A firm that rents out event equipment wants a wheeled humanoid service robot to greet visitors at trade fairs, in shops and in hotel lobbies. It should meet people at eye level, speak and listen, bow, wave, point the way, shake hands and pass over a leaflet or a small bottle.

Each unit goes to a new site almost every week. It rides in a van, is wheeled in by staff who are not technicians, and is knocked, leaned on and tugged by the public. Scuffed outsides must be replaceable one by one, and a dead robot must still roll out of the way. Visitors stand within arm's length, so it must stay upright when everything is switched off, and staff must be able to stop it without bending down. It works indoors on hard floors and thin carpet, with cable covers and short ramps between halls. The firm's 24 V chargers stay in use.

This is a premium product: looks and uptime come before price, but tooling must suit the small volume. The maker is a robot builder with an assembly hall and a paint booth. Its usual suppliers offer machining, castings, mouldings, sheet metal, printing, circuit boards, gears and drives.

| Need | Target or limit |
|---|---|
| Volume | 100 a year |
| Height | at most 1,800 mm, centre of face at 1,300 to 1,700 mm |
| Width, arms hanging | passes a 900 mm doorway |
| Mass | at most 80 kg |
| Reach, shoulder to fingertip | at least 650 mm |
| Load in each hand | 0.5 kg |
| Travel | at least 1 m/s; stops within 1.2 m on the level |
| Floor | dips of 5 mm; 1:12 ramps with arms down |
| Push at shoulder height | 100 N from any side without falling |
| Running time | 8 h at 120 W average, 24 V supply |
| Stop control | one at 900 to 1,400 mm |

# The design

**What the brief loads**

The mass estimate is 62 kg. Adding up the pieces comes nearer to 70 kg, so I use 70 kg for every load, with its centre 586 mm high. Three cases decide the layout:

- Ramp: 70 × 9.81 / 12 = 57 N. Starting at 1 m/s² adds 70 N. On 200 mm wheels that is 127 × 0.1 / 2 = 6.4 N·m a wheel.
- Arm held level: 7 kg, taken at 0.25 m, and 0.5 kg at 0.61 m need 17 + 3 = 20 N·m at the shoulder.
- Deep bow with both loaded arms forward: about 48 N·m at the waist, an estimate.

**Layout**

| Choice | Taken | Rejected, and why |
|---|---|---|
| Base | two driven wheels, three casters | Balancing on two wheels: it falls when the stop cuts power |
| Suspension | each driven wheel on a rocker with a rear caster | Five wheels on a rigid plate: a 5 mm dip can leave a driven wheel hanging |
| Legs | fixed | Driven knees: no gesture in the brief needs them, and more joints and brakes would have to carry the 25 kg from the waist up |
| Waist tilt | cross joint with two push rods | A joint module on each axis: 28 N·m rated against 48, where the rods give 40 |
| Covers | printed and painted | Moulding: 57 shapes, hands and brackets included, would need 57 moulds for 100 sets a year |

**Staying on the floor**

The wheels stand 576 mm apart. A rocker's pivot lies 135 mm behind its axle and swings 3 degrees, so a wheel follows a dip of 135 × sin 3° = 7 mm. On a level floor the rocker rests on its lug; a rubber buffer ends its swing.

Hub motors rated at 7 N·m, 20 at peak, cover the 6.4 N·m; the drag of thin carpet comes on top and must be measured. Their 4 N·m spring brakes give 80 N, enough to hold the ramp's 57 N. A lever on each wheel latches its brake open, so staff can roll a dead robot away by the two stays behind its legs.

**Legs that only look jointed**

Each leg is a 50 × 50 × 4 mm aluminium tube on a milled foot, under a 12 mm hip arch. A 100 N push at the shoulder bends each tube with 59 N·m, about 6 MPa before holes. The 40 mm steel stays give a second path and the handles. The 5.8 kg battery stands low between the legs.

**One joint module, two sizes**

Thirteen hollow modules drive waist, shoulders, elbows and forearms. Each has a strain wave reducer with a crossed roller bearing, a frameless motor, a spring brake and an encoder on each side of the gear. Cables pass the 12 mm bores of waist yaw, shoulder pitch, arm yaw and forearm roll, and loop beside shoulder roll and elbow.

| Axis | Need, N·m | Rated / peak, N·m |
|---|---|---|
| Shoulder pitch, roll | 20 | 28 / 57 |
| Waist yaw | starting and stopping only | 28 / 57 |
| Elbow, arm yaw | 6.6 (estimate) | 11 / 23 |
| Forearm roll | low | capped at 10 to spare the wrist |
| Waist pitch | 48 | 40 / 84 |
| Wrist, each axis | 1.1 (estimate) | 2 / 8 |
| Neck pitch | under 1 | 2.1 / 8 |

At the waist, two small modules work 34 mm cranks: 11 / 0.034 = 324 N a rod, and two rods at 62 mm give 40 N·m. The full bow exceeds that, so it is a passing gesture, under the peak. The wrists use the same linkage with two bus servos and 16 mm cranks.

Each hand has six servos. A link curls each fingertip with its knuckle, and from the open hand the tip starts to turn 1.67 times as fast as the knuckle. A long finger's end then moves as on a lever of 45 + 1.67 × 60 = 145 mm. It gives 0.45 / 0.145 = 3.1 N there, and four fingers share the 4.9 N load. Slip clutches let fingers yield when someone pulls them.

**Elbows near visitors' fingers**

The elbow's covers close on each other. Past 45 degrees the driver caps closing torque at 7.5 N·m: 7.5 / 0.055 = 136 N at the cheeks. The elbow's brake slips at 0.4 × 50 = 20 N·m, so a push of about 50 N on the hand bends a stopped elbow.

**Pieces and how they are made**

| Pieces | Material and process | What that asks |
|---|---|---|
| Chassis plate, stay feet and yoke | mild steel, 6 mm, laser cut | flat shapes; threads cut afterwards |
| Stays | square steel tube, sawn, welded to feet and yoke | square ends |
| Pan, chest tray, battery strap | DC01, 1.5 mm, laser cut; pan and strap bent | open corners |
| Arch, yokes, cheeks, spines | 6061-T6, milled | pockets with round corners |
| Module housings, discs, arm rings | 6061-T6, turned | a housing's pilot, stator bore and bearing seat in one chucking |
| Rotor shafts | stainless 303, turned, seats ground | both seats in one chucking |
| Chest, decks, hump, knees, foot covers | ASA, filament printed | 3 mm walls |
| Shins, upper thigh halves, arm covers | resin, printed | split shells, 2.5 to 3 mm |
| Pelvis, hips, head, hands | PA12, powder printed | undercuts and inside pillars are free |
| Visor | acrylic, formed hot | one spherical curve |

Motors, reducers, brakes, bearings, servos, push rods, wheels, battery, computers and sensors are bought.

**Power, stop and cables**

The pack holds 25.2 V × 40 Ah = 1,008 Wh, or 8.4 h at 120 W. Two contactors in series cut the drives; the computers stay on. One stop button is on the hump and one on the chest's back at 1,195 mm. Drive power climbs the left leg, 12 V and data the right, through the waist's hollow module and cross. Each arm has a separate lead between one module and the next, so a joint can be changed without rewiring the arm.

**Assembly and service**

Modules are built and run in first. Rockers, front caster, loaded pan and battery go on the chassis; then legs with their lower covers, hip arch, stays and decks; then waist, torso and head; then the shoulder joints, the rest of each arm in one piece, and the chest shells last. Two screws free the hump and open the way to the battery plug and fuses on the standing robot. Most covers come off with a few screws, though those of the decks and nose are driven from below, so the robot must be raised for them, and the backs of the shins, upper thighs and hips have screws behind the stays or their yoke; the foot, knee and lower thigh covers slide off upward over the posts, so changing one means lifting off everything from the hips up.

**Check against the brief**

| Target | Verdict |
|---|---|
| Volume | suits 100 a year: no injection moulds; not costed |
| Height, face | met: 1,600 mm; 1,501 mm |
| Doorway | met: 644 mm over the hubs; a thumb held straight out reaches about 420 mm from the centre line, within 450 |
| Mass | met by estimate: 62 to 70 kg; to be weighed |
| Reach | met: 742 mm |
| 0.5 kg a hand | arm joints suffice on paper, the bent elbow by only 7.5 − 6.6 = 0.9 N·m, the bow only briefly; the bent elbow and the grip on a smooth bottle are to be tested |
| Speed, stop | 1.2 m/s met; 0.24 + 1.2² / 2 = 0.96 m, to be tested |
| Dips | met: 7 mm |
| Ramp | torque suffices; upright only; to be tested; **missed** in reverse: driven wheels can lift |
| 100 N push | **missed**: diagonally forward it falls at 687 N × 0.158 m / 1.29 m = 84 N, or at 74 N if it weighs only 62 kg |
| 8 h | not shown: 8.4 h by capacity when new, but a pack aged by 5% falls short; a larger one must be fitted and tested |
| Stop control | met: 1,195 mm |
| Upright when off | met on the level: five wheels, and the waist's brakes hold 2 × 20 × 0.062 / 0.034 = 73 N·m against 48 |
| Van | not shown: lashing points aren't in the model yet; their loads and the ride's shocks must be worked out |
| Speak, listen | loudspeakers and microphones are in; to be tested in a full hall |

The push is the price of a small base with one front caster. Two wide-set casters must replace it, with every tipping line 100 × 1.29 / (62 × 9.81) = 0.212 m or more from the centre of mass, even when leaning back on the buffers. Pushed from the front with its rear casters turned forward, the robot leans on the buffers and falls at 687 × 0.168 / 1.29 = 89 N, so these casters must move back by 212 − 168 = 44 mm or more. Pushes from the front and dips must then be tested: the robot lands on the buffers in motion, and one of two front casters can hang. Other weak spots:

- The elbow's force cap rests on the driver's current limit alone, and with the arm raised the forearm's weight can add to it: (7.5 + 6.6) / 0.055 = 256 N. The elbow's yoke must be lengthened until 25 mm, room for a finger, stays open between the covers at full bend. The forearm's fork must grow too: the floor of its slot comes within 60 − 47 = 13 mm of the tongue, and the module under it leaves less than 9 mm to go deeper. At the shoulder, the hanging arm's cover comes within 176 − 163 = 13 mm of the collar, with up to 57 / 0.06 = 950 N behind it; this gap must be opened to 25 mm too.
- Waist yaw, shoulder pitch, arm yaw and forearm roll have no hard stops, so if an encoder fails, such a joint can wind up its cables. Each needs stops that bear its peak torque, for a large module 57 / 0.047 = 1,200 N at the rim; their place is still to be worked out.
- Wrists, neck and fingers have no brakes: at a stop the head and hands can sag, and a held bottle can fall. The fingers must lose power all the same, as they may hold a visitor's hand, so the manual is to allow only bottles that don't break, which the firm has still to accept.
- Both stop buttons face the rear, so whoever faces the robot has to reach round it; a third must go on the front. On the chest at 1,195 mm it would stand 26 mm proud, where the robot's own forearms can press it, so its place has to be worked out together with the arms' motion.
- Scuffed foot, knee and lower thigh covers can't be changed on site, which falls short of the brief. They and the ankle bands must be split like the shins. The backs of the shins, upper thighs and hips can't be changed there either, so all rear screws of the leg and hip covers must move clear of the stays and yoke, and those of the decks and nose must be driven from above. The shoulders' collars and barrels come off only with the arm, and the neck's collar only with the head, so they must be split too.
- A cable cover that lifts the front caster by more than 338 × sin 3° = 18 mm takes the driven wheels off the floor. The foot of a 1:12 ramp lifts it by 203 / 12 = 17 mm, so the drive must be tested there too, above all in reverse: the caster then turns and rises 247 / 12 = 20.6 mm against 382 × sin 3° = 20.0 mm. The rockers must swing further, enough for the highest cable cover, whose height the firm must name. With pivots 80 mm up, each added degree lets the centre of mass lean back another (586 − 80) × sin 1° = 9 mm, and the rear casters must move back as much.
- The firm's 24 V chargers may not suit this lithium pack, 29.4 V when full, and they lack its three-pole plug. So each robot must come with a charging converter in a lead that ends in this plug: it takes 20 to 30 V and charges the pack to 29.4 V, drawing no more current than the charger gives. A charger that starts only on a battery may refuse it, so one of the firm's must be tried.
- Leaning back with loaded arms behind it, the robot lifts a wheel at about 1.3 m/s², close to the brakes' 1.14; the controller bars that pose when driving.
- Downhill on a ramp the brakes have only 23 N to spare, which slows 70 kg at 0.33 m/s². So the controller holds the speed to 0.5 m/s when the wheels have to hold back at a steady speed; in the 0.2 s before the brakes grip, the ramp adds 0.2 × 9.81 / 12 = 0.16 m/s, so the robot stops in 0.12 + 0.66² / 0.66 = 0.78 m.
- The module drivers' temperature in a long bow must be measured.

The model that follows doesn't yet have the front stop button, the two front casters, the longer elbow, the larger forearm fork, the hard stops, the charging converter, the larger pack, the wider gap at the shoulders, the lashing points, the split covers, the rear and deck screws in their new places, or the rockers' longer swing with the rear casters moved back. These and the tests hold up its release.

design.py (build123d, millimetres) builds the pieces and their assembly, and ends with product, the parts list, where each made piece names the folder of its shop programs. Its other words: bodies: what moves as one, the first standing still; joins: how the copies of a body hold; joints: a tree, each at 0 in the pose drawn; stops: copies that meet at the end of a range; loops: pins that close a linkage; couples: gears, screws, belts and cables; rolls: how it runs on the floor; cables: drawn only; order: each copy with the way it comes from, and how far; show: about six seconds of the product at work; along: threaded on before the wire is fixed; yearly: how many are made in a year; spec: the ratings, loads, sizes and flows of such a product; drives: what moves each axis; tools: tool points with their payload. Part 1 of 5:

FILE: design.py
"""Wheeled humanoid service robot: two seven-axis arms, two hands, waist and neck, on fixed legs over a two-wheeled platform."""

import functools
import math
from typing import NamedTuple

from build123d import *


# ---------------------------------------------------------------- main sizes

TRACK, WHEEL_D, WHEEL_W, AXLE_Y = 576, 200, 56, 35
CHASSIS_Z, CHASSIS_T = 112, 6
LEG_X, KNEE_CAP_Z = 150, 548
HIP, THIGH_LEAN, THIGH_SPLAY, HIP_SLANT = (140, -22, 765), 20, 2, 38
PELVIS_Z, WAIST_Z = 900, 1000
SHOULDER_X, SHOULDER_Z = 236, 290  # from the waist cross
ELBOW_DROP, WRIST_DROP = 182, 158  # shoulder to elbow; forearm roll flange to wrist
NECK_Z, NECK_PITCH_Z, HEAD_Z = 328, 432, 69  # neck servo's face and pitch axis over the waist cross; head centre over that axis
KNUCKLE_DROP, FINGER_PITCH, PHALANX = 155, 22.5, 45
WALL, THIN_WALL, SEAM = 3, 2.5, 0.5
PLATE, FIT, LEAD_IN, BOND, POCKET = 10, 0.04, 0.4, 0.15, 0.2  # frame plates; play of a pilot; chamfer at a bore; bond line; play a side in a printed pocket
DOWEL_OVER, TIGHT, EASY = 0.01, -0.02, 0.03  # an m6 dowel over its size; the reamers for a hole that it is pressed into, and for one that it slips into

ARM_OUT, ARM_YAW, FOREARM_ROLL, THUMB_SWING, THUMB_OUT = (2, 3), (0, 8), (0, 57), (30, 35), (22, 50)

RIGHT, LEFT, FRONT, BACK, DOWN, UP = (-1, 0, 0), (1, 0, 0), (0, -1, 0), (0, 1, 0), (0, 0, -1), (0, 0, 1)
HERE = Location()
FAR = 400

# ---------------------------------------------------------------- features


def toward(at, way, across=None):
    """A place whose z axis points along way, and its x axis along across."""
    return Plane(at, x_dir=across, z_dir=way).location


def polar(r, angle, z=0):
    return (r * math.cos(math.radians(angle)), r * math.sin(math.radians(angle)), z)


def rod(d, z0, z1, spot=HERE):
    return Solid.make_cylinder(d / 2, z1 - z0, Plane.XY.offset(z0)).moved(spot)


def slab(x0, x1, y0, y1, z0, z1, spot=HERE):
    return Solid.make_box(x1 - x0, y1 - y0, z1 - z0, Plane((x0, y0, z0))).moved(spot)


def outline(*corners):
    """A flat outline through corners (x, y) or (x, y, radius)."""
    with BuildSketch() as flat:
        Polygon(*[c[:2] for c in corners], align=None)
        for c in (c for c in corners if len(c) > 2):
            fillet(flat.vertices().sort_by_distance((*c[:2], 0))[0], c[2])
    return flat.sketch.face()


def mirrored(*half):
    """Corners of an outline that is the same to both sides of the y axis."""
    return [*half, *[(-c[0], *c[1:]) for c in reversed(half) if c[0]]]


def oblong(x0, x1, y0, y1, r):
    with BuildSketch() as flat:
        with Locations(((x0 + x1) / 2, (y0 + y1) / 2)):
            RectangleRounded(x1 - x0, y1 - y0, r)
    return flat.sketch.face()


def slot(length, width):
    with BuildSketch() as flat:
        SlotOverall(length, width)
    return flat.sketch.face()


def hull(*discs):
    """The outline round two discs (x, y, radius)."""
    (x0, y0, r0), (x1, y1, r1) = discs
    along = math.degrees(math.atan2(y1 - y0, x1 - x0))
    side = math.degrees(math.acos((r0 - r1) / math.hypot(x1 - x0, y1 - y0)))
    a = [Vector(x0, y0) + polar(r0, along + t) for t in (side, 180, -side)]
    b = [Vector(x1, y1) + polar(r1, along + t) for t in (-side, 0, side)]
    return Face(Wire([Edge.make_three_point_arc(*a), Edge.make_line(a[2], b[0]), Edge.make_three_point_arc(*b), Edge.make_line(b[2], a[0])]))


def prism(face, z0, z1, spot=HERE):
    return Solid.extrude(face.moved(Pos(0, 0, z0)), (0, 0, z1 - z0)).moved(spot)


def profile(*corners):
    """Half a section of a round piece, on the XZ plane: corners (r, z) or (r, z, chamfer)."""
    points = []
    for before, c, after in zip(corners[-1:] + corners[:-1], corners, corners[1:] + corners[:1]):
        here = Vector(c[0], 0, c[1])
        points += [here + (Vector(n[0], 0, n[1]) - here).normalized() * c[2] for n in (before, after)] if len(c) > 2 else [here]
    return Face(Wire.make_polygon(points))


def turned(*corners, spot=HERE):
    return Solid.revolve(profile(*corners), 360, Axis.Z).moved(spot)


def bore(d, z0, z1, spot=HERE):
    """A seat or pilot bore with a lead-in at its mouth z1."""
    lead = math.copysign(LEAD_IN, z1 - z0)
    return turned((0, z0), (d / 2, z0), (d / 2, z1 - lead), (d / 2 + LEAD_IN, z1), (0, z1), spot=spot)


def cut(*tools):
    add(list(tools), mode=Mode.SUBTRACT, clean=False)


def keep(tool):
    add(tool, mode=Mode.INTERSECT, clean=False)


def other_hand(piece, about=Plane.YZ):
    with BuildPart() as twin:
        add(piece, clean=False)
        mirror(about=about, mode=Mode.REPLACE)
    return twin.part


FACING = toward((0, 0, 0), FRONT, LEFT)  # sketches (x, z), raised toward the front
SIDEWAYS = toward((0, 0, 0), LEFT, BACK)  # sketches (y, z), raised along x

# ---------------------------------------------------------------- screws and their holes
# Machine screws, set screws, pivots and ball studs are set with medium threadlocker.

CAP, SUNK, BUTTON, TAPPING, SET, SHOULDER = "ISO4762", "ISO10642", "ISO7380", "TAPPING", "ISO4026", "ISO7379"
THREAD_PITCH = {2: 0.4, 2.5: 0.45, 3: 0.5, 4: 0.7, 5: 0.8, 6: 1, 8: 1.25}
CLEARANCE = {2: 2.4, 2.2: 2.6, 2.5: 2.9, 2.9: 3.4, 3: 3.4, 4: 4.5, 5: 5.5, 6: 6.6, 8: 9}
CAP_HEAD = {2: (3.8, 1.5), 2.5: (4.5, 2), 3: (5.5, 2.5), 4: (7, 3), 5: (8.5, 4), 6: (10, 5), 8: (13, 6)}  # across, key


class Fixing(NamedTuple):
    """Screws of one size. A seat lies on the face of the threaded piece, its z axis toward the head; grip is what the screw clamps."""

    kind: str
    d: float
    length: float
    grip: float
    seats: list

    def moved(self, spot):
        return self._replace(seats=[spot * seat for seat in self.seats])

    def seen_from(self, spot):
        return self.moved(spot.inverse())

    def some(self, first, count):
        return self._replace(seats=self.seats[first : first + count])


def fixing(kind, d, length, grip, way, points):
    return Fixing(kind, d, length, grip, [toward(p, way) for p in points])


def tapped(fix, through=0, spare=1.5):
    """Threads at their major diameter. A blind one is drilled three pitches deeper; a tapping screw gets its pilot hole."""
    if fix.kind == TAPPING:
        return [rod(round(0.8 * fix.d, 1), fix.grip - fix.length - spare, 0.1, seat) for seat in fix.seats]
    if through:
        return [rod(fix.d, -through, 0.1, seat) for seat in fix.seats]
    pitch, deep = THREAD_PITCH[fix.d], fix.grip - fix.length - spare
    core = (fix.d - pitch) / 2
    return [turned((0, 0.1), (fix.d / 2, 0.1), (fix.d / 2, deep), (core, deep), (core, deep - 3 * pitch), (0, deep - 3 * pitch - 0.6 * core), spot=seat) for seat in fix.seats]


def cleared(fix, sunk=0):
    """Clearance holes, countersunk for such heads, or counterbored sunk deep."""
    r, head = CLEARANCE[fix.d] / 2, 1.12 * fix.d if fix.kind == SUNK else math.ceil(1.9 * fix.d + 0.6) / 2
    top = [(r, fix.grip - head + r), (head, fix.grip), (0, fix.grip)] if fix.kind == SUNK else [(r, fix.grip), (head, fix.grip), (head, fix.grip + sunk), (0, fix.grip + sunk)] if sunk else [(r, fix.grip), (0, fix.grip)]
    return [turned((0, -0.1), (r, -0.1), *top, spot=seat) for seat in fix.seats]


def bosses(fix, z0, z1, d=11):
    return [rod(d, z0, z1, seat) for seat in fix.seats]


def threads(fix, deep):
    """The tapped holes of a bought unit."""
    return [{"male": False, "d": fix.d, "pitch": THREAD_PITCH[fix.d], "from": list(seat.position), "to": list((seat * Pos(0, 0, -deep)).position)} for seat in fix.seats]


@functools.cache
def make_screw(kind, d, length):
    r, tip = d / 2, 0.12 * d
    across, key = CAP_HEAD.get(d, (0, 0.4 * d))
    head = {
        CAP: [(r, 0), (across / 2, 0), (across / 2, d, 0.1 * d), (0, d)],
        SUNK: [(r, -0.62 * d), (1.12 * d, 0), (0, 0)],
        BUTTON: [(r, 0), (0.95 * d, 0), (0.95 * d, 0.1 * d), (0.75 * d, 0.38 * d), (0.42 * d, 0.55 * d), (0, 0.55 * d)],
        TAPPING: [(r, 0), (0.95 * d, 0), (0.95 * d, 0.83 * d, 0.33 * d), (0, 0.83 * d)],
        SET: [(r, 0), (0, 0)],
    }[kind]
    point = [(0.1 * d, -length), (r, 0.8 * d - length)] if kind == TAPPING else [(r, -length, tip)]
    with BuildPart() as screw:
        revolve(profile((0, -length), *point, *head), Axis.Z)
        with BuildSketch(Plane.XY.offset(head[-1][1])):
            RegularPolygon({CAP: key, SET: 0.5 * d}.get(kind, 0.62 * d) / 2, 6, major_radius=False)
        extrude(amount=-0.42 * d, mode=Mode.SUBTRACT)
    return screw.part


@functools.cache
def make_shoulder_screw(d, shoulder, thread, threaded, head, high):
    """The shoulder, 0.03 under size, ends on z = 0."""
    r, top = (d - 0.03) / 2, shoulder + high
    with BuildPart() as screw:
        revolve(profile((0, -threaded), (thread / 2, -threaded, 0.3), (thread / 2, 0), (r, 0), (r, shoulder), (head / 2, shoulder), (head / 2, top, 0.4), (0, top)), Axis.Z)
        with BuildSketch(Plane.XY.offset(top)):
            RegularPolygon(d / 4, 6, major_radius=False)
        extrude(amount=-d / 2, mode=Mode.SUBTRACT)
    return screw.part


@functools.cache
def make_ring(inside, outside, height):
    """A bearing ring, bush, washer or insert, standing on z = 0."""
    with BuildPart() as ring:
        with BuildSketch():
            Circle(outside / 2)
            Circle(inside / 2, mode=Mode.SUBTRACT)
        extrude(amount=height)
    return ring.part


@functools.cache
def make_lock_nut():
    """ISO 7040 M6."""
    with BuildPart() as nut:
        with BuildSketch():
            RegularPolygon(5, 6, major_radius=False)
        extrude(amount=7)
        keep(turned((3, 0), (5, 0), (5.8, 0.6), (5.8, 4.6), (4.7, 5.2), (4.7, 7, 0.7), (3, 7)))
    return nut.part


@functools.cache
def make_dowel(d, length):
    with BuildPart() as dowel:
        revolve(profile((0, 0), (d / 2, 0, 0.1 * d), (d / 2, length, 0.1 * d), (0, length)), Axis.Z)
    return dowel.part


BEARING_PLAY = 0.02  # H7 seats
BEARINGS = {"6803": (17, 19.9, 26, 5), "608": (8, 13, 22, 7), "6805": (25, 28.8, 37, 7)}  # sealed: bore, where the rings part, outside, width; balls and seals count with the rings


def make_inner_ring(number):
    inside, race, _, width = BEARINGS[number]
    return make_ring(inside, race, width)


def make_outer_ring(number):
    _, race, outside, width = BEARINGS[number]
    return make_ring(race + 0.4, outside, width)


# ---------------------------------------------------------------- sculpted bodies

UPRIGHT = Plane((0, 0, 0), x_dir=(0, 0, 1), z_dir=(0, 1, 0))  # rows run up: (z, x0, x1, y0, y1, n)
FORE_AFT = Plane((0, 0, 0), x_dir=(0, 1, 0), z_dir=(0, 0, 1))  # rows run back: (y, -x0, -x1, z0, z1, n)


def section(s, u0, u1, v0, v1, n, spots=20):
    """The closed outline at s, u0 to u1 wide and v0 to v1 deep. n: 2 an ellipse, 3 full, 6 nearly square."""
    points = []
    for k in range(spots):
        turn = 2 * math.pi * (k + 3.5) / spots
        c, d = math.cos(turn), math.sin(turn)
        reach = (abs(c) ** n + abs(d) ** n) ** (-1 / n)
        points.append(Vector(s, (u0 + u1 + (u1 - u0) * c * reach) / 2, (v0 + v1 + (v1 - v0) * d * reach) / 2))
    return Wire([Edge.make_spline(points, periodic=True, parameters=list(range(spots + 1)))])


def rounded(row, inner, depth, how):
    """Rows that close an end over depth, toward the row inner: a "dome", a "barrel" about v, or "flat" with an edge of that radius."""
    out = []
    for f in (0.2, 0.35, 0.5, 0.65, 0.8, 0.9, 0.97, 1):
        share = depth * (1 - math.sqrt(1 - f * f)) / (inner[0] - row[0])
        s, u0, u1, v0, v1, n = (a + (b - a) * share for a, b in zip(row, inner))
        u, v, edge = (u0 + u1) / 2, (v0 + v1) / 2, abs(depth) * (1 - f) * (how == "flat")
        fu, fv = {"dome": (f, f), "barrel": (f, 0.62 + 0.38 * f), "flat": (1, 1)}[how]
        out.append((s, u + (u0 - u) * fu + edge, u + (u1 - u) * fu - edge, v + (v0 - v) * fv + edge, v + (v1 - v) * fv - edge, n))
    return out


def even(rows, count):
    """Rows at even steps, on curves that pass through the given ones and never overshoot them."""
    steps = [math.hypot(b[0] - a[0], max(abs(q - p) for p, q in zip(a[1:5], b[1:5]))) for a, b in zip(rows, rows[1:])]
    rates = [[(q - p) / h for p, q in zip(a, b)] for a, b, h in zip(rows, rows[1:], steps)]
    slopes = [rates[0], *([2 * p * q / (p + q) if p * q > 0 else 0 for p, q in zip(a, b)] for a, b in zip(rates, rates[1:])), rates[-1]]
    out = []
    for i in range(count):
        s, k = i * sum(steps) / (count - 1), 0
        while k < len(steps) - 1 and s > steps[k]:
            s, k = s - steps[k], k + 1
        t, h = s / steps[k], steps[k]
        out.append([(1 + 2 * t) * (1 - t) ** 2 * a + t * (1 - t) ** 2 * h * p + t * t * (3 - 2 * t) * b + t * t * (t - 1) * h * q for a, b, p, q in zip(rows[k], rows[k + 1], slopes[k], slopes[k + 1])])
    return out


@functools.cache
def sculpt(rows, wall=0.0, start=None, end=None, at=UPRIGHT):
    """A smooth solid through rows. start, end: (depth, how) rounds that end; None leaves it square and open.
    With wall: the room inside, which runs past an open end."""
    rows = list(rows)
    if wall:
        near = [(rows[max(k - 1, 0)], rows[min(k + 1, len(rows) - 1)]) for k in range(len(rows))]
        rows = [(r[0], *(r[i] + wall * math.hypot(1, (b[i] - a[i]) / (b[0] - a[0])) * (1 if i % 2 else -1) for i in range(1, 5)), r[5]) for r, (a, b) in zip(rows, near)]
    for way, how in ((1, start), (-1, end)):
        first, rest = (rows[0], rows[1:]) if way > 0 else (rows[-1], rows[-2::-1])
        first = (first[0] + way * (wall if how else -0.5 * bool(wall)), *first[1:])
        rows = ((rounded(first, rest[0], way * max(how[0] - wall, 1), how[1]) if how else [first]) + rest)[::way]
    return Solid.make_loft([section(*r).moved(at.location) for r in even(rows, 24 if start or end else 12)])


def centred(*rows):
    """Rows of a body that is the same to left and right: (s, half width, v0, v1, n)."""
    return tuple((s, -half, half, v0, v1, n) for s, half, v0, v1, n in rows)


# ---------------------------------------------------------------- joint modules
# Along z from the output face: reducer, housing with the motor, brake seat, brake, driver board, cover.


class Module(NamedTuple):
    name: str
    body: float  # over the housing: the pilot in its plate
    stator: float
    air_gap: float  # bore of the stator
    size: int  # of the strain wave reducer: its pitch diameter in tenths of an inch
    reducer: float  # over its ring
    output: float  # over its output flange
    bolts: float  # the ring's bolt circle
    mount: tuple  # the ring's holes whose screws go on into the plate
    bench: tuple  # and those that hold it to the housing alone
    ratio: int
    rated: float  # N m
    peak: float

    @property
    def gear(self):
        return round(2.54 * self.size, 1)

    @property
    def flange(self):
        return self.reducer + 3

    @property
    def window(self):
        return self.body / 2 + 2


LARGE = Module("Large", 74, 60, 38, 20, 90, 69, 84, (30, 60, 120, 150, 210, 240, 300, 330), (0, 90, 180, 270), 100, 28, 57)
SMALL = Module("Small", 64, 50, 32, 17, 80, 59, 74, (22.5, 157.5, 202.5, 337.5), (67.5, 112.5, 247.5, 292.5), 50, 11, 23)
OUTPUT_PCD, PILOT_D, DOWEL_D, TUBE_D, TUBE_SEAT, TUBE_BORE = 36, 20, 3, 14, 13.7, 12  # an XT30 plug passes the tube
TUBE_PRESS = 0.03  # the tube is pressed into the output, so that the pole ring on its free end runs true
RING_Z, RACE_Z, REDUCER_Z, STATOR_Z, FLANGE_Z, SEAT_Z, BRAKE_Z, DRIVER_Z, COVER_Z, MODULE_END = -6, -12, -19, -27, -34, -41, -45, -63, -73, -76
FRONT_BEARING_Z, REAR_BEARING_Z, SHAFT_D, SHAFT_BORE, SHAFT_COLLAR, SEAT_D = -26.5, -43, 17, 14.75, 19.5, 26 + BEARING_PLAY
SHAFT_SEAT = SHAFT_D + 0.01  # ground to m5, for the bearings and the wave generator
CAM_Z, CAM_T, STATOR_L, BRAKE_D, BRAKE_L, COVER_T, GLAND_D = REDUCER_Z + 0.5, 5, 12, 44, 14, 3, 60
BOARD_T, DRIVER_D, DRIVER_HOLE = 1.6, 58, 15
# Each encoder is a nonius pole ring, read across 0.4 mm by its own chip on its own side of the board. Its poles are 1.28 mm wide,
# so its field has died away 3.8 mm off, where the other chip lies.
POLE_RING_D, POLE_RING_T, POLE_GAP = 30, 2, 1.3
CORNERS = (45, 135, 225, 315)
DRIVER_FIX = fixing(CAP, 2.5, 25, BRAKE_Z - DRIVER_Z + BOARD_T, DOWN, [polar(19, a, BRAKE_Z) for a in (60, 180, 300)])
DRIVER_SPOT = toward((0, 0, DRIVER_Z), DOWN, LEFT)
MOTOR_LEADS, LEAD_SLEEVE = Pos(polar(21, 120)), 5.5  # the three leads leave the stator in one sleeve, which clocks it in the brake seat
# Two sockets, in and on, stand open in the cover's window: a module is plugged in once it sits in its plate.
SOCKET_FAN, PLUG_R, PLUG_Z, WINDOW_X, WINDOW_Z, WINDOW_R, CABLE_WAY = 21, 30, DRIVER_Z - BOARD_T - 2.6, 18, -58, 7, 16


def reducer_fix(size):
    return fixing(CAP, 3, 20, RING_Z - REDUCER_Z, UP, [polar(size.bolts / 2, a, REDUCER_Z) for a in size.bench])


def cover_fix(size):
    return fixing(SUNK, 3, 40, SEAT_Z - COVER_Z, DOWN, [polar(size.body / 2 - 3.5, a, SEAT_Z) for a in CORNERS])


def mount_fix(size):
    return fixing(CAP, 3, 35, RING_Z - FLANGE_Z, UP, [polar(size.bolts / 2, a, FLANGE_Z) for a in size.mount])


def output_fix(grip, kind=CAP):
    return fixing(kind, 4, 12 if grip < 8 else 16 if grip < 12 else 20, grip, UP, [polar(OUTPUT_PCD / 2, 30 + 60 * k) for k in range(6)])


def output_holes(grip, spot=HERE, kind=CAP):
    """What a piece needs to sit on a module's output: pilot bore, dowel hole and six screw holes."""
    return [bore(PILOT_D, grip, 0, spot), rod(DOWEL_D, 0, grip, spot * Pos(OUTPUT_PCD / 2, 0)), *cleared(output_fix(grip, kind).moved(spot))]


def module_seat(size, spot):
    """What a 10 mm plate needs to carry the module at spot: pilot bore and threads."""
    return [bore(size.body, FLANGE_Z - PLATE, FLANGE_Z, spot), *tapped(mount_fix(size).moved(spot), PLATE)]


@functools.cache
def make_housing(size):
    body, stator, flange, reducer = (size.body - FIT) / 2, size.stator / 2, size.flange / 2, size.reducer / 2
    gland = REDUCER_Z - 1.2
    with BuildPart() as housing:
        revolve(profile((11.5, gland), (GLAND_D / 2, gland), (GLAND_D / 2, REDUCER_Z), (reducer, REDUCER_Z), (reducer, REDUCER_Z + 1, 0.3), (flange, REDUCER_Z + 1, 0.4), (flange, FLANGE_Z, 0.4), (body, FLANGE_Z), (body, SEAT_Z, 0.5), (stator, SEAT_Z, 0.5), (stator, STATOR_Z), (stator - 2, STATOR_Z), (stator - 2, FRONT_BEARING_Z), (SEAT_D / 2, FRONT_BEARING_Z, 0.4), (SEAT_D / 2, FRONT_BEARING_Z + 5), (11.5, FRONT_BEARING_Z + 5)), Axis.Z)
        cut(*cleared(mount_fix(size)), *tapped(reducer_fix(size)), *tapped(cover_fix(size)))
    return housing.part


@functools.cache
def make_rotor_shaft(seat=SHAFT_SEAT):
    top, end, inside, collar = CAM_Z + CAM_T, DRIVER_Z + 1, SHAFT_BORE / 2, SHAFT_COLLAR / 2
    with BuildPart() as shaft:
        revolve(profile((inside, top), (seat / 2, top, 0.4), (seat / 2, FRONT_BEARING_Z), (collar, FRONT_BEARING_Z, 0.3), (collar, REAR_BEARING_Z + 5, 0.3), (seat / 2, REAR_BEARING_Z + 5), (seat / 2, end, 0.4), (inside, end)), Axis.Z)
    return shaft.part


@functools.cache
def make_brake_seat(size):
    body, spigot, floor = (size.body - FIT) / 2, (size.stator - FIT) / 2, REAR_BEARING_Z - 0.5
    with BuildPart() as seat:
        revolve(profile((11.5, BRAKE_Z), (30.45 + (size.body - SMALL.body) / 2, BRAKE_Z), (30.45 + (size.body - SMALL.body) / 2, BRAKE_Z + 1), (body, BRAKE_Z + 1), (body, SEAT_Z), (spigot, SEAT_Z), (spigot, SEAT_Z + 1.5, 0.4), (15, SEAT_Z + 1.5), (15, REAR_BEARING_Z + 5), (SEAT_D / 2, REAR_BEARING_Z + 5, 0.4), (SEAT_D / 2, floor), (11.5, floor)), Axis.Z)
        cut(*bosses(cover_fix(size), -1, 5, 3.2), *tapped(DRIVER_FIX, 6), rod(LEAD_SLEEVE + 0.7, BRAKE_Z, SEAT_Z + 2, MOTOR_LEADS))
    return seat.part


@functools.cache
def make_module_cover(size, boss=True):
    """The boss holds a fork's idler bearing or a cable's sleeve. Without it, a way leads the cable from its socket to the tube."""
    body, inside, floor = (size.body - FIT) / 2, size.body / 2 - 1.5, COVER_Z + COVER_T
    back = [(17, COVER_Z), (17, MODULE_END, 0.5), (SEAT_D / 2, MODULE_END, 0.4), (SEAT_D / 2, MODULE_END + 5), (11.5, MODULE_END + 5)] if boss else [(11.5, COVER_Z, 0.5)]
    with BuildPart() as cover:
        revolve(profile((inside, BRAKE_Z + 1, 0.3), (body, BRAKE_Z + 1), (body, COVER_Z, LEAD_IN), *back, (11.5, floor), (inside, floor)), Axis.Z)
        cut(prism(oblong(WINDOW_X, 60, -size.window / 2, size.window / 2, WINDOW_R), MODULE_END, WINDOW_Z))
        if not boss:
            cut(slab(0, 30, -CABLE_WAY / 2, CABLE_WAY / 2, COVER_Z, floor))
        cut(*cleared(cover_fix(size)._replace(grip=COVER_T).moved(Pos(0, 0, floor - SEAT_Z))))
    return cover.part


OUTPUT_RING_Z = DRIVER_Z - BOARD_T - POLE_GAP - POLE_RING_T


@functools.cache
def make_cable_tube():
    seat = (TUBE_SEAT + TUBE_PRESS) / 2
    with BuildPart() as tube:
        revolve(profile((TUBE_BORE / 2, -2), (seat, -2, 0.3), (seat, RACE_Z), (TUBE_D / 2, RACE_Z), (TUBE_D / 2, OUTPUT_RING_Z, 0.3), (TUBE_BORE / 2, OUTPUT_RING_Z)), Axis.Z)
    return tube.part


@functools.cache
def make_driver_board():
    with BuildPart() as board:
        with BuildSketch():
            Circle(DRIVER_D / 2)
            Circle(DRIVER_HOLE / 2, mode=Mode.SUBTRACT)
        extrude(amount=BOARD_T)
        cut(*bosses(DRIVER_FIX.seen_from(DRIVER_SPOT), 0, 30, 2.7))
        cut(*[prism(slot(10, 4), 0, BOARD_T, Rot(0, 0, a) * Pos(SMALL.body / 2 - 0.5, 0)) for a in CORNERS])  # the small cover's screws pass here
    return board.part


@functools.cache
def make_reducer_ring(size):
    """Circular spline and outer race of the crossed roller bearing."""
    race, step, outside, teeth = size.output / 2 + 0.1, size.bolts / 2 - 3.2, (size.reducer - FIT) / 2, size.gear / 2 + 1
    with BuildPart() as ring:
        revolve(profile((race, -2), (step, -2, 0.5), (step, RING_Z), (outside, RING_Z, 0.3), (outside, REDUCER_Z, 0.3), (teeth, REDUCER_Z), (teeth, RACE_Z - 0.1), (race, RACE_Z - 0.1)), Axis.Z)
        cut(*cleared(reducer_fix(size)), *cleared(mount_fix(size)))
    return ring.part


@functools.cache
def make_reducer_output(size):
    """Output flange with its pilot and dowel, and the flexspline."""
    way, seat, pilot, gear = TUBE_BORE / 2, TUBE_SEAT / 2, (PILOT_D - FIT) / 2, size.gear / 2
    with BuildPart() as output:
        revolve(profile((way, 2), (pilot, 2, 0.4), (pilot, 0), (size.output / 2, 0, 0.3), (size.output / 2, RACE_Z), (gear + 0.9, RACE_Z), (gear + 0.9, CAM_Z), (gear - 0.1, CAM_Z), (gear - 0.1, RACE_Z), (seat, RACE_Z), (seat, -2), (way, -2)), Axis.Z)
        add(rod(DOWEL_D - 0.02, 0, 4, Pos(OUTPUT_PCD / 2, 0)))
        cut(*bosses(output_fix(6), -10, 0, 4))
    return output.part


@functools.cache
def make_wave_generator(size):
    """Its hub stops on the front bearing's inner ring, which sets its depth in the flexspline."""
    inside, outside, foot = (SHAFT_D - 0.02) / 2, size.gear / 2 - 0.2, FRONT_BEARING_Z + 5
    with BuildPart() as cam:
        revolve(profile((inside, foot, 0.3), (SHAFT_COLLAR / 2, foot), (SHAFT_COLLAR / 2, CAM_Z), (outside, CAM_Z), (outside, CAM_Z + CAM_T, 0.4), (inside, CAM_Z + CAM_T)), Axis.Z)
    return cam.part


@functools.cache
def make_stator(size):
    with BuildPart() as stator:
        outside, inside = (size.stator - FIT) / 2, size.air_gap / 2
        revolve(profile((inside, 2), (inside + 1, 0), (outside, 0, 0.3), (outside, STATOR_L, 0.3), (inside + 1, STATOR_L), (inside, STATOR_L - 2)), Axis.Z)
        add(rod(LEAD_SLEEVE, -8, 1, MOTOR_LEADS))
    return stator.part


def make_rotor(size):
    return make_ring(SHAFT_COLLAR + FIT, size.air_gap - 0.8, 8)


@functools.cache
def make_brake():
    with BuildPart() as brake:
        revolve(profile((12, BRAKE_Z), (BRAKE_D / 2, BRAKE_Z), (BRAKE_D / 2, BRAKE_Z - BRAKE_L), (12, BRAKE_Z - BRAKE_L)), Axis.Z)
        add(bosses(DRIVER_FIX, 0, BRAKE_Z - DRIVER_Z, 5))
        cut(*cleared(DRIVER_FIX), rod(LEAD_SLEEVE + 1.5, DRIVER_Z, BRAKE_Z, MOTOR_LEADS))
    return brake.part


@functools.cache
def make_o_ring():
    """57 x 1.5, as it is before it is squeezed in its gland."""
    with BuildPart() as seal:
        Torus(GLAND_D / 2 - 0.75, 0.75)
    return seal.part


# ---------------------------------------------------------------- platform

CHASSIS_TOP = CHASSIS_Z + CHASSIS_T
DECK_W, DECK_FRONT, DECK_BACK, DECK_R, SKIRT_Z, DECK_Z = 490, -235, 265, 70, 98, (163, 197)
WELL, WELL_Z = (86, 220, -105, 185, 45), 136  # round each foot: x0, x1, y0, y1, radius
DECK_SEAM, TUCK = 121, 3.5  # below its seam the skirt tucks in
HUMP, HUMP_Z = (-76, 76, -122, 178, 24), 322
NOSE_W, NOSE_Z, LIDAR_Y, LAMP_Z = 68, 215, -170, 200
CASTER_Y, CASTER_D, CASTER_TRAIL = -190, 75, 22
# Each driven wheel shares a rocker with a rear caster. On a level floor the rocker lies against its lug, so the robot stands on all five wheels.
# It swings one way only: the wheel drops 7 mm into a dip, and then the tail meets a rubber buffer. The pivots lie 145 mm behind the centre of mass
REAR_CASTER, REAR_CASTER_D, REAR_TRAIL, STEM_D, STEM_L = (170, 238), 60, 18, 8, 14
ROCKER, ROCKER_Z, ROCKER_T, ROCKER_Y, ROCKER_SWING = (196, 238), 73, 15, 170, 3  # x0, x1; underside; thickness; pivot; degrees
ROCKER_X, ROCKER_TOP = sum(ROCKER) / 2, ROCKER_Z + ROCKER_T
ROCKER_LUG, LUG_TONGUE, LUG_PAD = (20, 95, 32), 10, 20  # width, and reach before and behind the pivot; round the pin; length of the stop
ROCKER_PIN, ROCKER_PIN_L, ROCKER_BUSH = 8, 45, (10, 10)  # an f9 shoulder, in bushes that close to H7: 0.013 to 0.064 of play; bush, across and long
BUFFER_D, BUFFER_H, BUFFER_STUD = 25, 20, (6, 12)
BUFFER_Y = ROCKER_Y + round((CHASSIS_Z - BUFFER_H - ROCKER_TOP) / math.tan(math.radians(ROCKER_SWING))) - BUFFER_D / 2
BUFFER_SPOTS = [Pos(s * REAR_CASTER[0], BUFFER_Y, CHASSIS_Z) for s in (-1, 1)]
DECK_SIDE_SCREW = (231, 125)  # it is reached through the rocker
AXLE_D, AXLE_BLOCK = 16, (214, 238, 28, 28)  # x0, x1, half length, height
PAN, PAN_Z, PAN_T = (190, -82, 138), 48, 1.5  # half width, front, back
BATTERY, STRAP_W, STRAP_T, PAD_T = (65, -42, 126, 140), 40, 1.5, 6  # half width, front, back, height
PAN_FLOOR = PAN_Z + PAN_T
PILLARS = [(s * 174, y) for s in (-1, 1) for y in (-58, 122)]
STAY, STAY_X, STAY_Y, STAY_TOP, STAY_PLATE = 40, 146, 145, 809, 6
POST, POST_WALL, POST_PLAY, POST_Y, POST_TOP, FOOT_T = 50, 4, 0.2, 22, 680, 12

AXLE_FIX = fixing(CAP, 6, 25, ROCKER_T, DOWN, [(x, AXLE_Y + y, ROCKER_TOP) for x in (220, 232) for y in (-20, 20)])
AXLE_SET = fixing(SET, 6, 8, 8, UP, [(x, AXLE_Y, WHEEL_D / 2 + 7) for x in (220, 232)])
ROCKER_FIX = fixing(SUNK, 6, 16, CHASSIS_T, UP, [(s * ROCKER_X, ROCKER_Y + y, CHASSIS_Z) for s in (-1, 1) for y in (-82, -20, 20)])
ROCKER_SET = fixing(SET, 4, 6, 6, DOWN, [(0, 0, -ROCKER_PIN / 2)])  # about the pivot; it keeps the pin from turning in the lug
CASTER_FIX = fixing(CAP, 6, 12, CHASSIS_T, UP, [(x, CASTER_Y + y, CHASSIS_Z) for x in (-30, 30) for y in (-16, 16)])
PILLAR_TOP_FIX = fixing(SUNK, 5, 16, CHASSIS_T, UP, [(*p, CHASSIS_Z) for p in PILLARS])
PILLAR_FIX = fixing(BUTTON, 5, 10, PAN_T, DOWN, [(*p, PAN_FLOOR) for p in PILLARS])
STRAP_FIX = fixing(BUTTON, 4, 6, STRAP_T, UP, [(x, y, CHASSIS_TOP) for x in (-11, 11) for y in (BATTERY[1] - 18, BATTERY[2] + 18)])
HUMP_LUG_Y = HUMP[3] - WALL
HUMP_FIX = fixing(BUTTON, 4, 12, WALL, BACK, [(x, HUMP_LUG_Y, 204) for x in (-16, 16)])
HUMP_LUG_FIX = fixing(CAP, 5, 16, CHASSIS_T, DOWN, [(x, HUMP_LUG_Y - PLATE / 2, CHASSIS_TOP) for x in (-16, 16)])
DECK_FIX = fixing(TAPPING, 2.9, 16, CHASSIS_T, DOWN, [(s * x, y, CHASSIS_TOP) for s in (-1, 1) for x, y in ((110, -205), (205, -165), (231, -20), DECK_SIDE_SCREW, (132, 247), (70, 240))])
NOSE_FIX = fixing(TAPPING, 2.9, 16, CHASSIS_T, DOWN, [(x, -218, CHASSIS_TOP) for x in (-22, 22)])
LIDAR_FIX = fixing(CAP, 3, 8, WALL, DOWN, [(x, LIDAR_Y + y, NOSE_Z) for x in (-20, 20) for y in (-20, 20)])
FOOT_FIX = fixing(CAP, 6, 18, FOOT_T, UP, [(x, POST_Y + y, CHASSIS_TOP) for x in (-38, 38) for y in (-42, 42)])
STAY_FIX = fixing(CAP, 6, 12, STAY_PLATE, UP, [(s * STAY_X + x, STAY_Y, CHASSIS_TOP) for s in (-1, 1) for x in (-45, 45)])
GROMMET = (24, 30)  # inside, and its hole
CABLE_HOLES = [*[(s * LEG_X, POST_Y, 20) for s in (-1, 1)], *[(s * 37, -66, GROMMET[1]) for s in (-1, 1)]]

# In the pan: middle, and length, width, height
COMPUTER, WHEEL_DRIVER, CONVERTER = ((-102, -12), (110, 110, 42)), ((88, -20), (140, 90, 31)), ((-110, 92), (74, 60, 30))
SAFETY_RELAY, REGULATOR = ((-25, 92), (76, 80, 23)), ((46, 92), (44, 76, 26))
CONTACTOR, CONTACTOR_X, CONTACTOR_Y = (44, 54, 44), (94, 144), 96
PAN_UNITS = [("Computer", *COMPUTER), ("Wheel driver", *WHEEL_DRIVER), ("Converter", *CONVERTER), ("Safety relay", *SAFETY_RELAY), ("Shunt regulator", *REGULATOR), *[("Contactor", (x, CONTACTOR_Y), CONTACTOR) for x in CONTACTOR_X]]
# Four range sensors look out under the skirt, ahead and astern, for feet and for a drop within 0.4 m. Astern, and over floor that
# the chest's camera has not yet seen, they alone guard the way, and the speed is held to 0.5 m/s, from which it stops in 0.23 m
RANGE_SENSOR, RANGE_X, RANGE_Z, RANGE_NOSE = (36, 16, 12), 88, 97, 8
RANGE_SPOTS = [toward((s * RANGE_X, y, RANGE_Z), way, LEFT) for y, way in ((PAN[1], FRONT), (PAN[2], BACK)) for s in (-1, 1)]
RANGE_FIX = fixing(BUTTON, 3, 6, PAN_T, DOWN, [(x, 0, 0) for x in (-13, 13)])

# The power board stands before the battery: with the hump off, the battery's plug and every fuse are in reach from above
POWER_BOARD, POWER_SPOT, BOARD_POST, SPACER = (132, 124), toward((0, -78, 228), FRONT, LEFT), 12, 8
POWER_HOLES = [(x, y) for x in (-60, 60) for y in (-56, 56)]
FUSE_PEGS, PEG_D = ((45.75, 35.6), (41.75, -33.4), (23.75, -33.4)), 2.4  # of the three large fuses' holders
POWER_FIX = fixing(BUTTON, 3, 8, BOARD_T, UP, [(*p, 0) for p in POWER_HOLES]).moved(POWER_SPOT)
BOARD_POST_FIX = fixing(CAP, 5, 16, CHASSIS_T, DOWN, [(x, POWER_SPOT.position.Y + BOARD_POST / 2, CHASSIS_TOP) for x, _ in POWER_HOLES[::2]])
POWER_SOCKETS = {
    "Battery": (42, 52), "Charging socket": (6, 52), "Stop button": (-14, 52), "Reset button": (-31, 52), "Power button": (-45, 52),
    "Contactor in": (56, 12), "Contactor out": (48, -10), "Wheel driver": (38, -52), "Trunk": (20, -52), "Waist yaw": (4, -52), "Coil A": (13, 6), "Coil B": (27, 6),
    "Converter": (-52, 6), "Safety relay": (-13, -26), "Chest": (-28, -52), "Computer": (-46, -52), "Lamp": (-9, -52),
}
PANEL_D = 22
PANEL_SPOTS = {name: toward((x, HUMP[3], z), BACK, LEFT) for name, x, z in (("Stop button", -20, 284), ("Reset button", 26, 284), ("Power button", -36, 238), ("Charging socket", 36, 238))}


def unit_fix(size):
    """Two screws from below into an electronic unit."""
    return fixing(BUTTON, 4, 8, PAN_T, DOWN, [(s * (size[0] / 2 - 8), s * (size[1] / 2 - 8), 0) for s in (-1, 1)])


@functools.cache
def make_chassis_plate():
    with BuildPart() as plate:
        extrude(deck_plan(7), CHASSIS_T)
        windows = ((56, 104, -196, -122), (116, 190, -192, -122), (84, 152, 192, 234), (10, 60, 192, 246), (ROCKER[0] + 14, 260, AXLE_Y - 33, AXLE_Y + 33))
        cut(*[prism(oblong(min(s * x0, s * x1), max(s * x0, s * x1), y0, y1, 6 if x1 > ROCKER[1] else 15), 0, CHASSIS_T) for s in (-1, 1) for x0, x1, y0, y1 in windows])  # the last is for the axle block
        cut(prism(oblong(-52, 52, -26, 110, 15), 0, CHASSIS_T))
        up = Pos(0, 0, CHASSIS_Z)
        feet = [FOOT_FIX.moved(Pos(s * LEG_X, 0)) for s in (-1, 1)]
        cut(*[hole for fix in (STRAP_FIX, STAY_FIX, *feet) for hole in tapped(fix.seen_from(up), CHASSIS_T)], *[rod(d, 0, CHASSIS_T, Pos(x, y)) for x, y, d in CABLE_HOLES])
        cut(*[rod(BUFFER_STUD[0], 0, CHASSIS_T, up.inverse() * spot) for spot in BUFFER_SPOTS])
        cut(*[hole for fix in (CASTER_FIX, ROCKER_FIX, PILLAR_TOP_FIX, BOARD_POST_FIX, HUMP_LUG_FIX, DECK_FIX, NOSE_FIX) for hole in cleared(fix.seen_from(up))])
    return plate.part


@functools.cache
def make_grommet(inside, hole, sheet):
    r, lip = hole / 2, hole / 2 + 1.5
    with BuildPart() as grommet:
        revolve(profile((inside / 2, -1.5, 0.7), (lip, -1.5, 0.7), (lip, 0), (r, 0), (r, sheet), (lip, sheet), (lip, sheet + 1.5, 0.7), (inside / 2, sheet + 1.5, 0.7)), Axis.Z)
    return grommet.part


AXLE_SPOT, ROCKER_SPOT = Pos(AXLE_BLOCK[0], AXLE_Y, ROCKER_TOP), Pos(ROCKER_X, ROCKER_Y, ROCKER_Z + ROCKER_T / 2)
ROCKER_LUG_SPOT = Pos(-ROCKER_LUG[0] / 2, 0) * SIDEWAYS


@functools.cache
def make_axle_block():
    x0, x1, half, high = AXLE_BLOCK
    with BuildPart() as block:
        extrude(oblong(0, x1 - x0, -half, half, 4), high)
        cut(rod(AXLE_D, 0, x1 - x0, toward((0, 0, WHEEL_D / 2 - ROCKER_TOP), LEFT)))
        cut(*tapped(AXLE_FIX.seen_from(AXLE_SPOT)), *bosses(AXLE_SET.seen_from(AXLE_SPOT), -3, 10, 6))
    return block.part


@functools.cache
def make_rocker():
    """About its pivot; turned over, it serves the other side."""
    half, front, window = (ROCKER[1] - ROCKER[0]) / 2, AXLE_Y - AXLE_BLOCK[2] - ROCKER_Y, ROCKER_LUG[0] / 2 + 0.2
    x, y = REAR_CASTER[0] - ROCKER_X, REAR_CASTER[1] - ROCKER_Y
    with BuildPart() as rocker:
        extrude(outline((-half, 38, 20), (-half, front + 70, 20), (-6, front, 4), (half, front, 4), (half, 26, 20), (x + 8, y + 24, 15), (x - 24, y + 2, 15)), ROCKER_T / 2, both=True)
        cut(prism(oblong(-window, window, -19, 19, 4), -ROCKER_T, ROCKER_T), rod(ROCKER_BUSH[0], -half, half, SIDEWAYS))
        cut(*cleared(AXLE_FIX.seen_from(ROCKER_SPOT)), rod(STEM_D, -ROCKER_T, ROCKER_T, Pos(x, y)), rod(7.5, 0, CHASSIS_Z, ROCKER_SPOT.inverse() * Pos(*DECK_SIDE_SCREW)))
    return rocker.part


@functools.cache
def make_rocker_lug():
    """About the pivot. The pad under its long arm is the rocker's stop, close behind the axle."""
    (width, ahead, behind), tongue, top, pad = ROCKER_LUG, LUG_TONGUE, CHASSIS_Z - ROCKER_SPOT.position.Z, ROCKER_T / 2
    relief = pad + 3
    long_arm = [(-ahead, top), (-ahead, pad, 1), (LUG_PAD - ahead, pad), (LUG_PAD + 6 - ahead, relief, 6), (-tongue, relief, 4)]
    with BuildPart() as lug:
        extrude(outline(*long_arm, (-tongue, -tongue, 6), (tongue, -tongue, 6), (tongue, relief, 4), (behind, relief, 1), (behind, top)), width, dir=UP)
        cut(rod(ROCKER_PIN, 0, width), *tapped(ROCKER_FIX.some(3, 3).seen_from(ROCKER_SPOT * ROCKER_LUG_SPOT)), *bosses(ROCKER_SET.seen_from(ROCKER_LUG_SPOT), -2, tongue, ROCKER_SET.d))
    return lug.part


@functools.cache
def make_buffer():
    """It hangs under z = 0 by its stud."""
    stud, length = BUFFER_STUD
    with BuildPart() as buffer:
        revolve(profile((0, -BUFFER_H), (BUFFER_D / 2, -BUFFER_H), (BUFFER_D / 2, 0), (stud / 2, 0), (stud / 2, length, 0.7), (0, length)), Axis.Z)
    return buffer.part


@functools.cache
def make_hub_stator():
    with BuildPart() as stator:
        revolve(profile((0, -46), (AXLE_D / 2 - 0.02, -46, 0.5), (AXLE_D / 2 - 0.02, -22), (11, -22), (11, 8), (66, 8), (66, 46), (0, 46)), Axis.Z)
        cut(slab(7, 10, -10, 10, -46, -24))  # the flat for the set screws
        add(prism(hull((0, 0, 16), (86, 0, 6)), -9, -5))  # the lever that latches the brake open, between tyre and deck
    return stator.part


@functools.cache
def make_hub_rotor():
    with BuildPart() as rotor:
        revolve(profile((11.2, 0), (76, 0), (76, WHEEL_W - 2), (68, WHEEL_W - 2), (66, WHEEL_W + 6, 3), (0, WHEEL_W + 6), (0, 46.5), (66.5, 46.5), (66.5, 7.5), (11.2, 7.5)), Axis.Z)
    return rotor.part


@functools.cache
def make_tyre():
    with BuildPart() as tyre:
        revolve(outline((76, 0), (WHEEL_D / 2, 0, 11), (WHEEL_D / 2, WHEEL_W, 11), (76, WHEEL_W)).moved(FACING), Axis.Z)
        cut(*[slab(-2, 2, -1, 1, -15, 15, Rot(0, 0, 18 * k + 9) * Pos(WHEEL_D / 2, 0, WHEEL_W / 2 + s * 14) * Rot(s * 35, 0, 0)) for k in range(20) for s in (-1, 1)])
    return tyre.part


CASTER_AXLE = toward((0, -CASTER_TRAIL, CASTER_D / 2 - CHASSIS_Z), LEFT)


@functools.cache
def make_caster_plate():
    with BuildPart() as plate:
        extrude(oblong(-38, 38, -24, 24, 6), -7)
        add(rod(12, -22, -7))
        cut(*tapped(CASTER_FIX.seen_from(Pos(0, CASTER_Y, CHASSIS_Z)), 7))
    return plate.part


@functools.cache
def make_caster_fork():
    with BuildPart() as fork:
        add(rod(44, -30, -7.1))
        add(prism(hull((0, -30, 16), (-CASTER_TRAIL, CASTER_D / 2 - CHASSIS_Z, 24)), -5, 5, SIDEWAYS))
        cut(rod(12.1, -22.1, 0), rod(8.1, -6, 6, CASTER_AXLE))
    return fork.part

@functools.cache
def make_caster_wheels(d=CASTER_D, wide=28):
    half = [(4, 5.2), (d / 2, 5.2, 4), (d / 2, wide, 5), (9, wide), (8, wide + 2), (0, wide + 2)]
    with BuildPart() as wheels:
        revolve(profile(*[(r, -z, *c) for r, z, *c in reversed(half)], *half), Axis.Z)
    return wheels.part


REAR_AXLE = toward((0, -REAR_TRAIL, REAR_CASTER_D / 2 - ROCKER_Z), LEFT)


@functools.cache
def make_rear_caster_stem():
    with BuildPart() as stem:
        revolve(profile((0, -20), (STEM_D / 2, -20), (STEM_D / 2, STEM_L, 0.8), (0, STEM_L)), Axis.Z)
        with BuildSketch():
            RegularPolygon(8.5, 6, major_radius=False)
        extrude(amount=-4)
    return stem.part


@functools.cache
def make_rear_caster_fork():
    with BuildPart() as fork:
        add(rod(28, -12, -4.1))
        add(prism(hull((0, -18, 12), (-REAR_TRAIL, REAR_CASTER_D / 2 - ROCKER_Z, 20)), -5, 5, SIDEWAYS))
        cut(rod(8.1, -20.1, 0), rod(8.1, -6, 6, REAR_AXLE))
    return fork.part


PAN_WALL, PAN_BEND = 61, 1.5  # height of the walls; inside radius
LEAD_HOLE, LEAD_Z = 12, WHEEL_D / 2 - 1  # for the hub motors' leads


@functools.cache
def make_pan():
    half, front, back = PAN
    r, edge = PAN_BEND, PAN_BEND + PAN_T
    with BuildPart() as pan:
        add(slab(edge - half, half - edge, front + edge, back - edge, 0, PAN_T))
        for reach, length, turn in ((half, back - front, 0), ((back - front) / 2, 2 * half, 90), (half, back - front, 180), ((back - front) / 2, 2 * half, 270)):
            side = Pos(0, (front + back) / 2) * Rot(0, 0, turn) * FACING
            bend = outline((reach - edge - 1, 0), (reach, 0, edge), (reach, PAN_WALL), (reach - PAN_T, PAN_WALL), (reach - PAN_T, PAN_T, r), (reach - edge - 1, PAN_T))
            add(prism(bend, edge + 1 - length / 2, length / 2 - edge - 1, side))
        up = Pos(0, 0, PAN_Z)
        units = [unit_fix(size).moved(Pos(*at, PAN_FLOOR)) for _, at, size in PAN_UNITS]
        cut(*[hole for fix in (PILLAR_FIX, *units, *[RANGE_FIX.moved(spot) for spot in RANGE_SPOTS]) for hole in cleared(fix.seen_from(up))])
        cut(*[rod(RANGE_NOSE + 0.5, -3, 1, up.inverse() * spot) for spot in RANGE_SPOTS])
        cut(rod(LEAD_HOLE, -FAR, FAR, toward((0, AXLE_Y, LEAD_Z - PAN_Z), LEFT)), *[rod(8, -FAR, FAR, toward((x, 0, 36), BACK)) for x in range(-60, 61, 20)])  # motor leads; vents
    return pan.part


@functools.cache
def make_pillar():
    high = CHASSIS_Z - PAN_FLOOR
    with BuildPart() as pillar:
        revolve(profile((0, 0), (6, 0, 0.4), (6, high, 0.4), (0, high)), Axis.Z)
        foot = Pos(*PILLARS[0], PAN_FLOOR)
        cut(*tapped(PILLAR_FIX.some(0, 1).seen_from(foot), spare=3), *tapped(PILLAR_TOP_FIX.some(0, 1).seen_from(foot)))
    return pillar.part


@functools.cache
def make_unit(size, fins=0):
    """A boxed electronic unit, with or without cooling fins on top."""
    x, y, high = size[0] / 2, size[1] / 2, size[2]
    with BuildPart() as unit:
        extrude(oblong(-x, x, -y, y, 4), high)
        cut(*bosses(unit_fix(size), -8, 0, 4), *[slab(-x + 8 + k * (2 * x - 20) / max(fins - 1, 1), -x + 12 + k * (2 * x - 20) / max(fins - 1, 1), -y, y, high - 7, high) for k in range(fins)])
    return unit.part


@functools.cache
def make_range_sensor():
    """Its back lies on z = 0; its lead leaves by the nose there."""
    x, y, high = RANGE_SENSOR[0] / 2, RANGE_SENSOR[1] / 2, RANGE_SENSOR[2]
    with BuildPart() as sensor:
        extrude(oblong(-x, x, -y, y, 3), high)
        add(rod(RANGE_NOSE, -4, 0))
        cut(*bosses(RANGE_FIX, -6, 0, 3), prism(slot(12, 7), high - 1, high))
    return sensor.part


@functools.cache
def make_board(size, holes, pegs=()):
    x, y = size[0] / 2, size[1] / 2
    with BuildPart() as board:
        extrude(oblong(-x, x, -y, y, 2), BOARD_T)
        cut(*[rod(d, 0, BOARD_T, Pos(*p)) for d, places in ((3.2, holes), (PEG_D, pegs)) for p in places])
    return board.part


def make_power_board():
    return make_board(POWER_BOARD, tuple(POWER_HOLES), FUSE_PEGS)


def board_post_spot(seat):
    return Pos(seat.position) * Pos(-BOARD_POST / 2, 0) * SIDEWAYS


@functools.cache
def make_board_post():
    base, high = board_post_spot(BOARD_POST_FIX.seats[0]), POWER_SPOT.position.Z + POWER_BOARD[1] / 2 - CHASSIS_TOP
    with BuildPart() as post:
        extrude(oblong(-BOARD_POST / 2, BOARD_POST / 2, 0, high, 1), BOARD_POST)
        low, top = (POWER_SPOT.position.Z + y - CHASSIS_TOP for _, y in POWER_HOLES[:2])
        cut(prism(outline((-7, low + 2), (-3.5, low + 9, 8), (-3.5, top - 9, 8), (-7, top - 2)), 0, BOARD_POST))  # room for the board's solder joints
        cut(*tapped(BOARD_POST_FIX.some(0, 1).seen_from(base)), *tapped(POWER_FIX.some(0, 2).seen_from(base), BOARD_POST))
    return post.part


HUMP_LUG_SPOT = Pos(0, HUMP_LUG_Y, CHASSIS_TOP) * FACING


@functools.cache
def make_hump_lug():
    with BuildPart() as lug:
        extrude(outline(*mirrored((24, 0), (24, 94, 6))), PLATE, dir=UP)
        cut(prism(oblong(-15, 15, 22, 76, 8), 0, PLATE), *tapped(HUMP_FIX.seen_from(HUMP_LUG_SPOT), PLATE), *tapped(HUMP_LUG_FIX.seen_from(HUMP_LUG_SPOT)))
    return lug.part


@functools.cache
def make_battery():
    half, front, back, high = BATTERY
    with BuildPart() as battery:
        extrude(oblong(-half, half, front, back, 10), high)
        chamfer(battery.edges().group_by(Axis.Z)[-1], 3)
    return battery.part


@functools.cache
def make_battery_pad():
    with BuildPart() as pad:
        Box(STRAP_W, 150, PAD_T, align=(Align.CENTER, Align.CENTER, Align.MIN))
    return pad.part


STRAP_HIGH, STRAP_FOOT = BATTERY[3] + PAD_T - 2, 24  # the pad is squeezed by a third


@functools.cache
def make_battery_strap():
    y, t, r = (BATTERY[2] - BATTERY[1]) / 2 + 1, STRAP_T, PAN_BEND
    with BuildPart() as strap:
        under = mirrored((y + STRAP_FOOT, 0), (y, 0, r + t), (y, STRAP_HIGH, r))
        over = mirrored((y + STRAP_FOOT, t), (y + t, t, r), (y + t, STRAP_HIGH + t, r + t))
        add(prism(outline(*under, *over[::-1]), -STRAP_W / 2, STRAP_W / 2, SIDEWAYS))
        cut(*cleared(STRAP_FIX.seen_from(Pos(0, (BATTERY[1] + BATTERY[2]) / 2, CHASSIS_TOP))))
    return strap.part


def deck_plan(inset):
    return oblong(inset - DECK_W / 2, DECK_W / 2 - inset, DECK_FRONT + inset, DECK_BACK - inset, DECK_R - inset)


def deck_body(wall):
    """The platform's outside, or with a wall its room: a tray that rises to the rear, with two wells and the nose."""
    x0, x1, y0, y1, r = WELL
    low = SKIRT_Z - wall
    with BuildPart() as deck:
        add(prism(deck_plan(wall), low, FAR))
        keep(prism(outline((DECK_FRONT, low), (DECK_BACK, low), (DECK_BACK, DECK_Z[1] - wall), (DECK_FRONT, DECK_Z[0] - wall)), -FAR, FAR, SIDEWAYS))
        fillet(deck.faces().sort_by(Axis.Z)[-1].edges(), 15 - wall)
        chamfer(deck.faces().sort_by(Axis.Z)[0].edges(), TUCK, DECK_SEAM - 1 - low, reference=deck.faces().sort_by(Axis.Z)[0])
        cut(*[prism(oblong(min(s * x0, s * x1) - wall, max(s * x0, s * x1) + wall, y0 - wall, y1 + wall, r + wall), 0, FAR) for s in (-1, 1)])
        fillet([edge for wire in deck.faces().filter_by(GeomType.PLANE).sort_by(Axis.Z)[-1].inner_wires() for edge in wire.edges()], 5 - wall)
    with BuildPart() as nose:
        ridge = outline(*mirrored((112, DECK_SEAM + 2), (112, 152 - wall), (88 - wall / 2, 164 - wall, 25 + wall), (58 - wall / 2, NOSE_Z - wall, 20 - wall)))
        add(prism(ridge, -HUMP[2] - 10, -DECK_FRONT - wall, FACING))
        keep(prism(outline((DECK_FRONT + wall, low), (0, low), (0, NOSE_Z - wall), (DECK_FRONT + wall, NOSE_Z - wall, 10 - wall)), -FAR, FAR, SIDEWAYS))
    return deck.part.fuse(nose.part)


@functools.cache
def deck_shell():
    x0, x1, y0, y1, r = HUMP
    back, foot = STAY_Y + STAY / 2 + 1, y0 - SEAM
    fairing = outline((back, 186), (back, 238), (back + 4, 238), (back + 14, 199, 30), (back + 56, 193), (back + 56, 191.5), (WELL[3] + 2, 190), (WELL[3] + 2, 186))
    blend = outline((foot - 12, NOSE_Z - 1), (foot - 12, NOSE_Z + 0.5), (foot - 1.5, NOSE_Z + 0.5, 9), (foot - 1.5, NOSE_Z + 11), (foot, NOSE_Z + 11), (foot, NOSE_Z - 1))
    with BuildPart() as shell:
        add(deck_body(0))
        cut(deck_body(WALL).cut(*bosses(DECK_FIX, -100, 0, 10), *bosses(NOSE_FIX, -100, 0, 10)))
        cut(slab(-228, 228, WELL[2] - 6, WELL[3] + 6, 0, WELL_Z), prism(oblong(x0 - SEAM, x1 + SEAM, y0 - SEAM, y1 + SEAM, r), 0, FAR))
        add([prism(blend, -44, 44, SIDEWAYS), *[prism(fairing, s * STAY_X - STAY / 2, s * STAY_X + STAY / 2, SIDEWAYS) for s in (-1, 1)]], clean=False)  # up to the hump, and to the stays
        cut(prism(deck_plan(-1), DECK_SEAM - 0.6, DECK_SEAM + 0.6).cut(prism(deck_plan(0.8), 0, FAR)))
        cut(*tapped(DECK_FIX), *tapped(NOSE_FIX), slab(-FAR, FAR, AXLE_Y - 14, AXLE_Y + 14, 0, WHEEL_D / 2 + 19))
    return shell.part


@functools.cache
def make_left_front_deck():  # the cover is split to suit the printer
    with BuildPart() as deck:
        add(deck_shell())
        keep(slab(NOSE_W / 2 + SEAM, FAR, -FAR, AXLE_Y - SEAM / 2, 0, FAR))
    return deck.part


@functools.cache
def make_left_rear_deck():
    with BuildPart() as deck:
        add(deck_shell())
        keep(slab(SEAM / 2, FAR, AXLE_Y + SEAM / 2, FAR, 0, FAR))
    return deck.part


@functools.cache
def make_right_front_deck():
    return other_hand(make_left_front_deck())


@functools.cache
def make_right_rear_deck():
    return other_hand(make_left_rear_deck())


LAMP, LAMP_SPOT = (36, 13), toward((0, DECK_FRONT, LAMP_Z - 3), FRONT, LEFT)
NOSE_FIELD, NOSE_FIELD_SPOT = (40, 14), toward((0, DECK_FRONT, 140), FRONT, LEFT)


@functools.cache
def make_nose():
    with BuildPart() as nose:
        add(deck_shell())
        keep(slab(-NOSE_W / 2, NOSE_W / 2, -FAR, 0, 0, FAR))
        cut(*cleared(LIDAR_FIX), rod(12, 180, FAR, Pos(0, LIDAR_Y)), prism(slot(LAMP[0] + 2 * POCKET, LAMP[1] + 2 * POCKET), -8, 2, LAMP_SPOT))
        cut(prism(slot(*NOSE_FIELD), -0.9, 1, NOSE_FIELD_SPOT))
    return nose.part


@functools.cache
def make_lamp():
    with BuildPart() as lamp:
        add(prism(slot(*LAMP), -12, 1))
        fillet(lamp.edges().group_by(Axis.Z)[-1], 0.8)
    return lamp.part


@functools.cache
def make_lidar():
    with BuildPart() as lidar:
        revolve(profile((0, 0), (35, 0), (35, 10, 1), (31, 10), (32, 38), (38, 40), (38, 52, 2), (0, 52)), Axis.Z)
        cut(*bosses(LIDAR_FIX.seen_from(Pos(0, LIDAR_Y, NOSE_Z)), -6, 0, 3))
    return lidar.part


@functools.cache
def make_hump():
    x0, x1, y0, y1, r = HUMP

    def hood(wall):
        solid = prism(oblong(x0 + wall, x1 - wall, y0 + wall, y1 - wall, r - wall), CHASSIS_TOP - wall, HUMP_Z - wall)
        return solid.fillet(20 - wall, solid.edges().group_by(Axis.Z)[-1])

    with BuildPart() as hump:
        add(hood(0))
        cut(hood(WALL), *cleared(HUMP_FIX), *[rod(PANEL_D + 0.4, -5, 1, spot) for spot in PANEL_SPOTS.values()])
        cut(*[prism(slot(28, 3), -5, 1, toward((0, y1, z), BACK, LEFT)) for z in (222, 230, 238, 246, 254)])  # vents
        cut(prism(oblong(-20, 20, -50, 7, 6), -5, 1, toward((0, y0, 150), FRONT, LEFT)))  # it lifts off the cables from the nose
    return hump.part
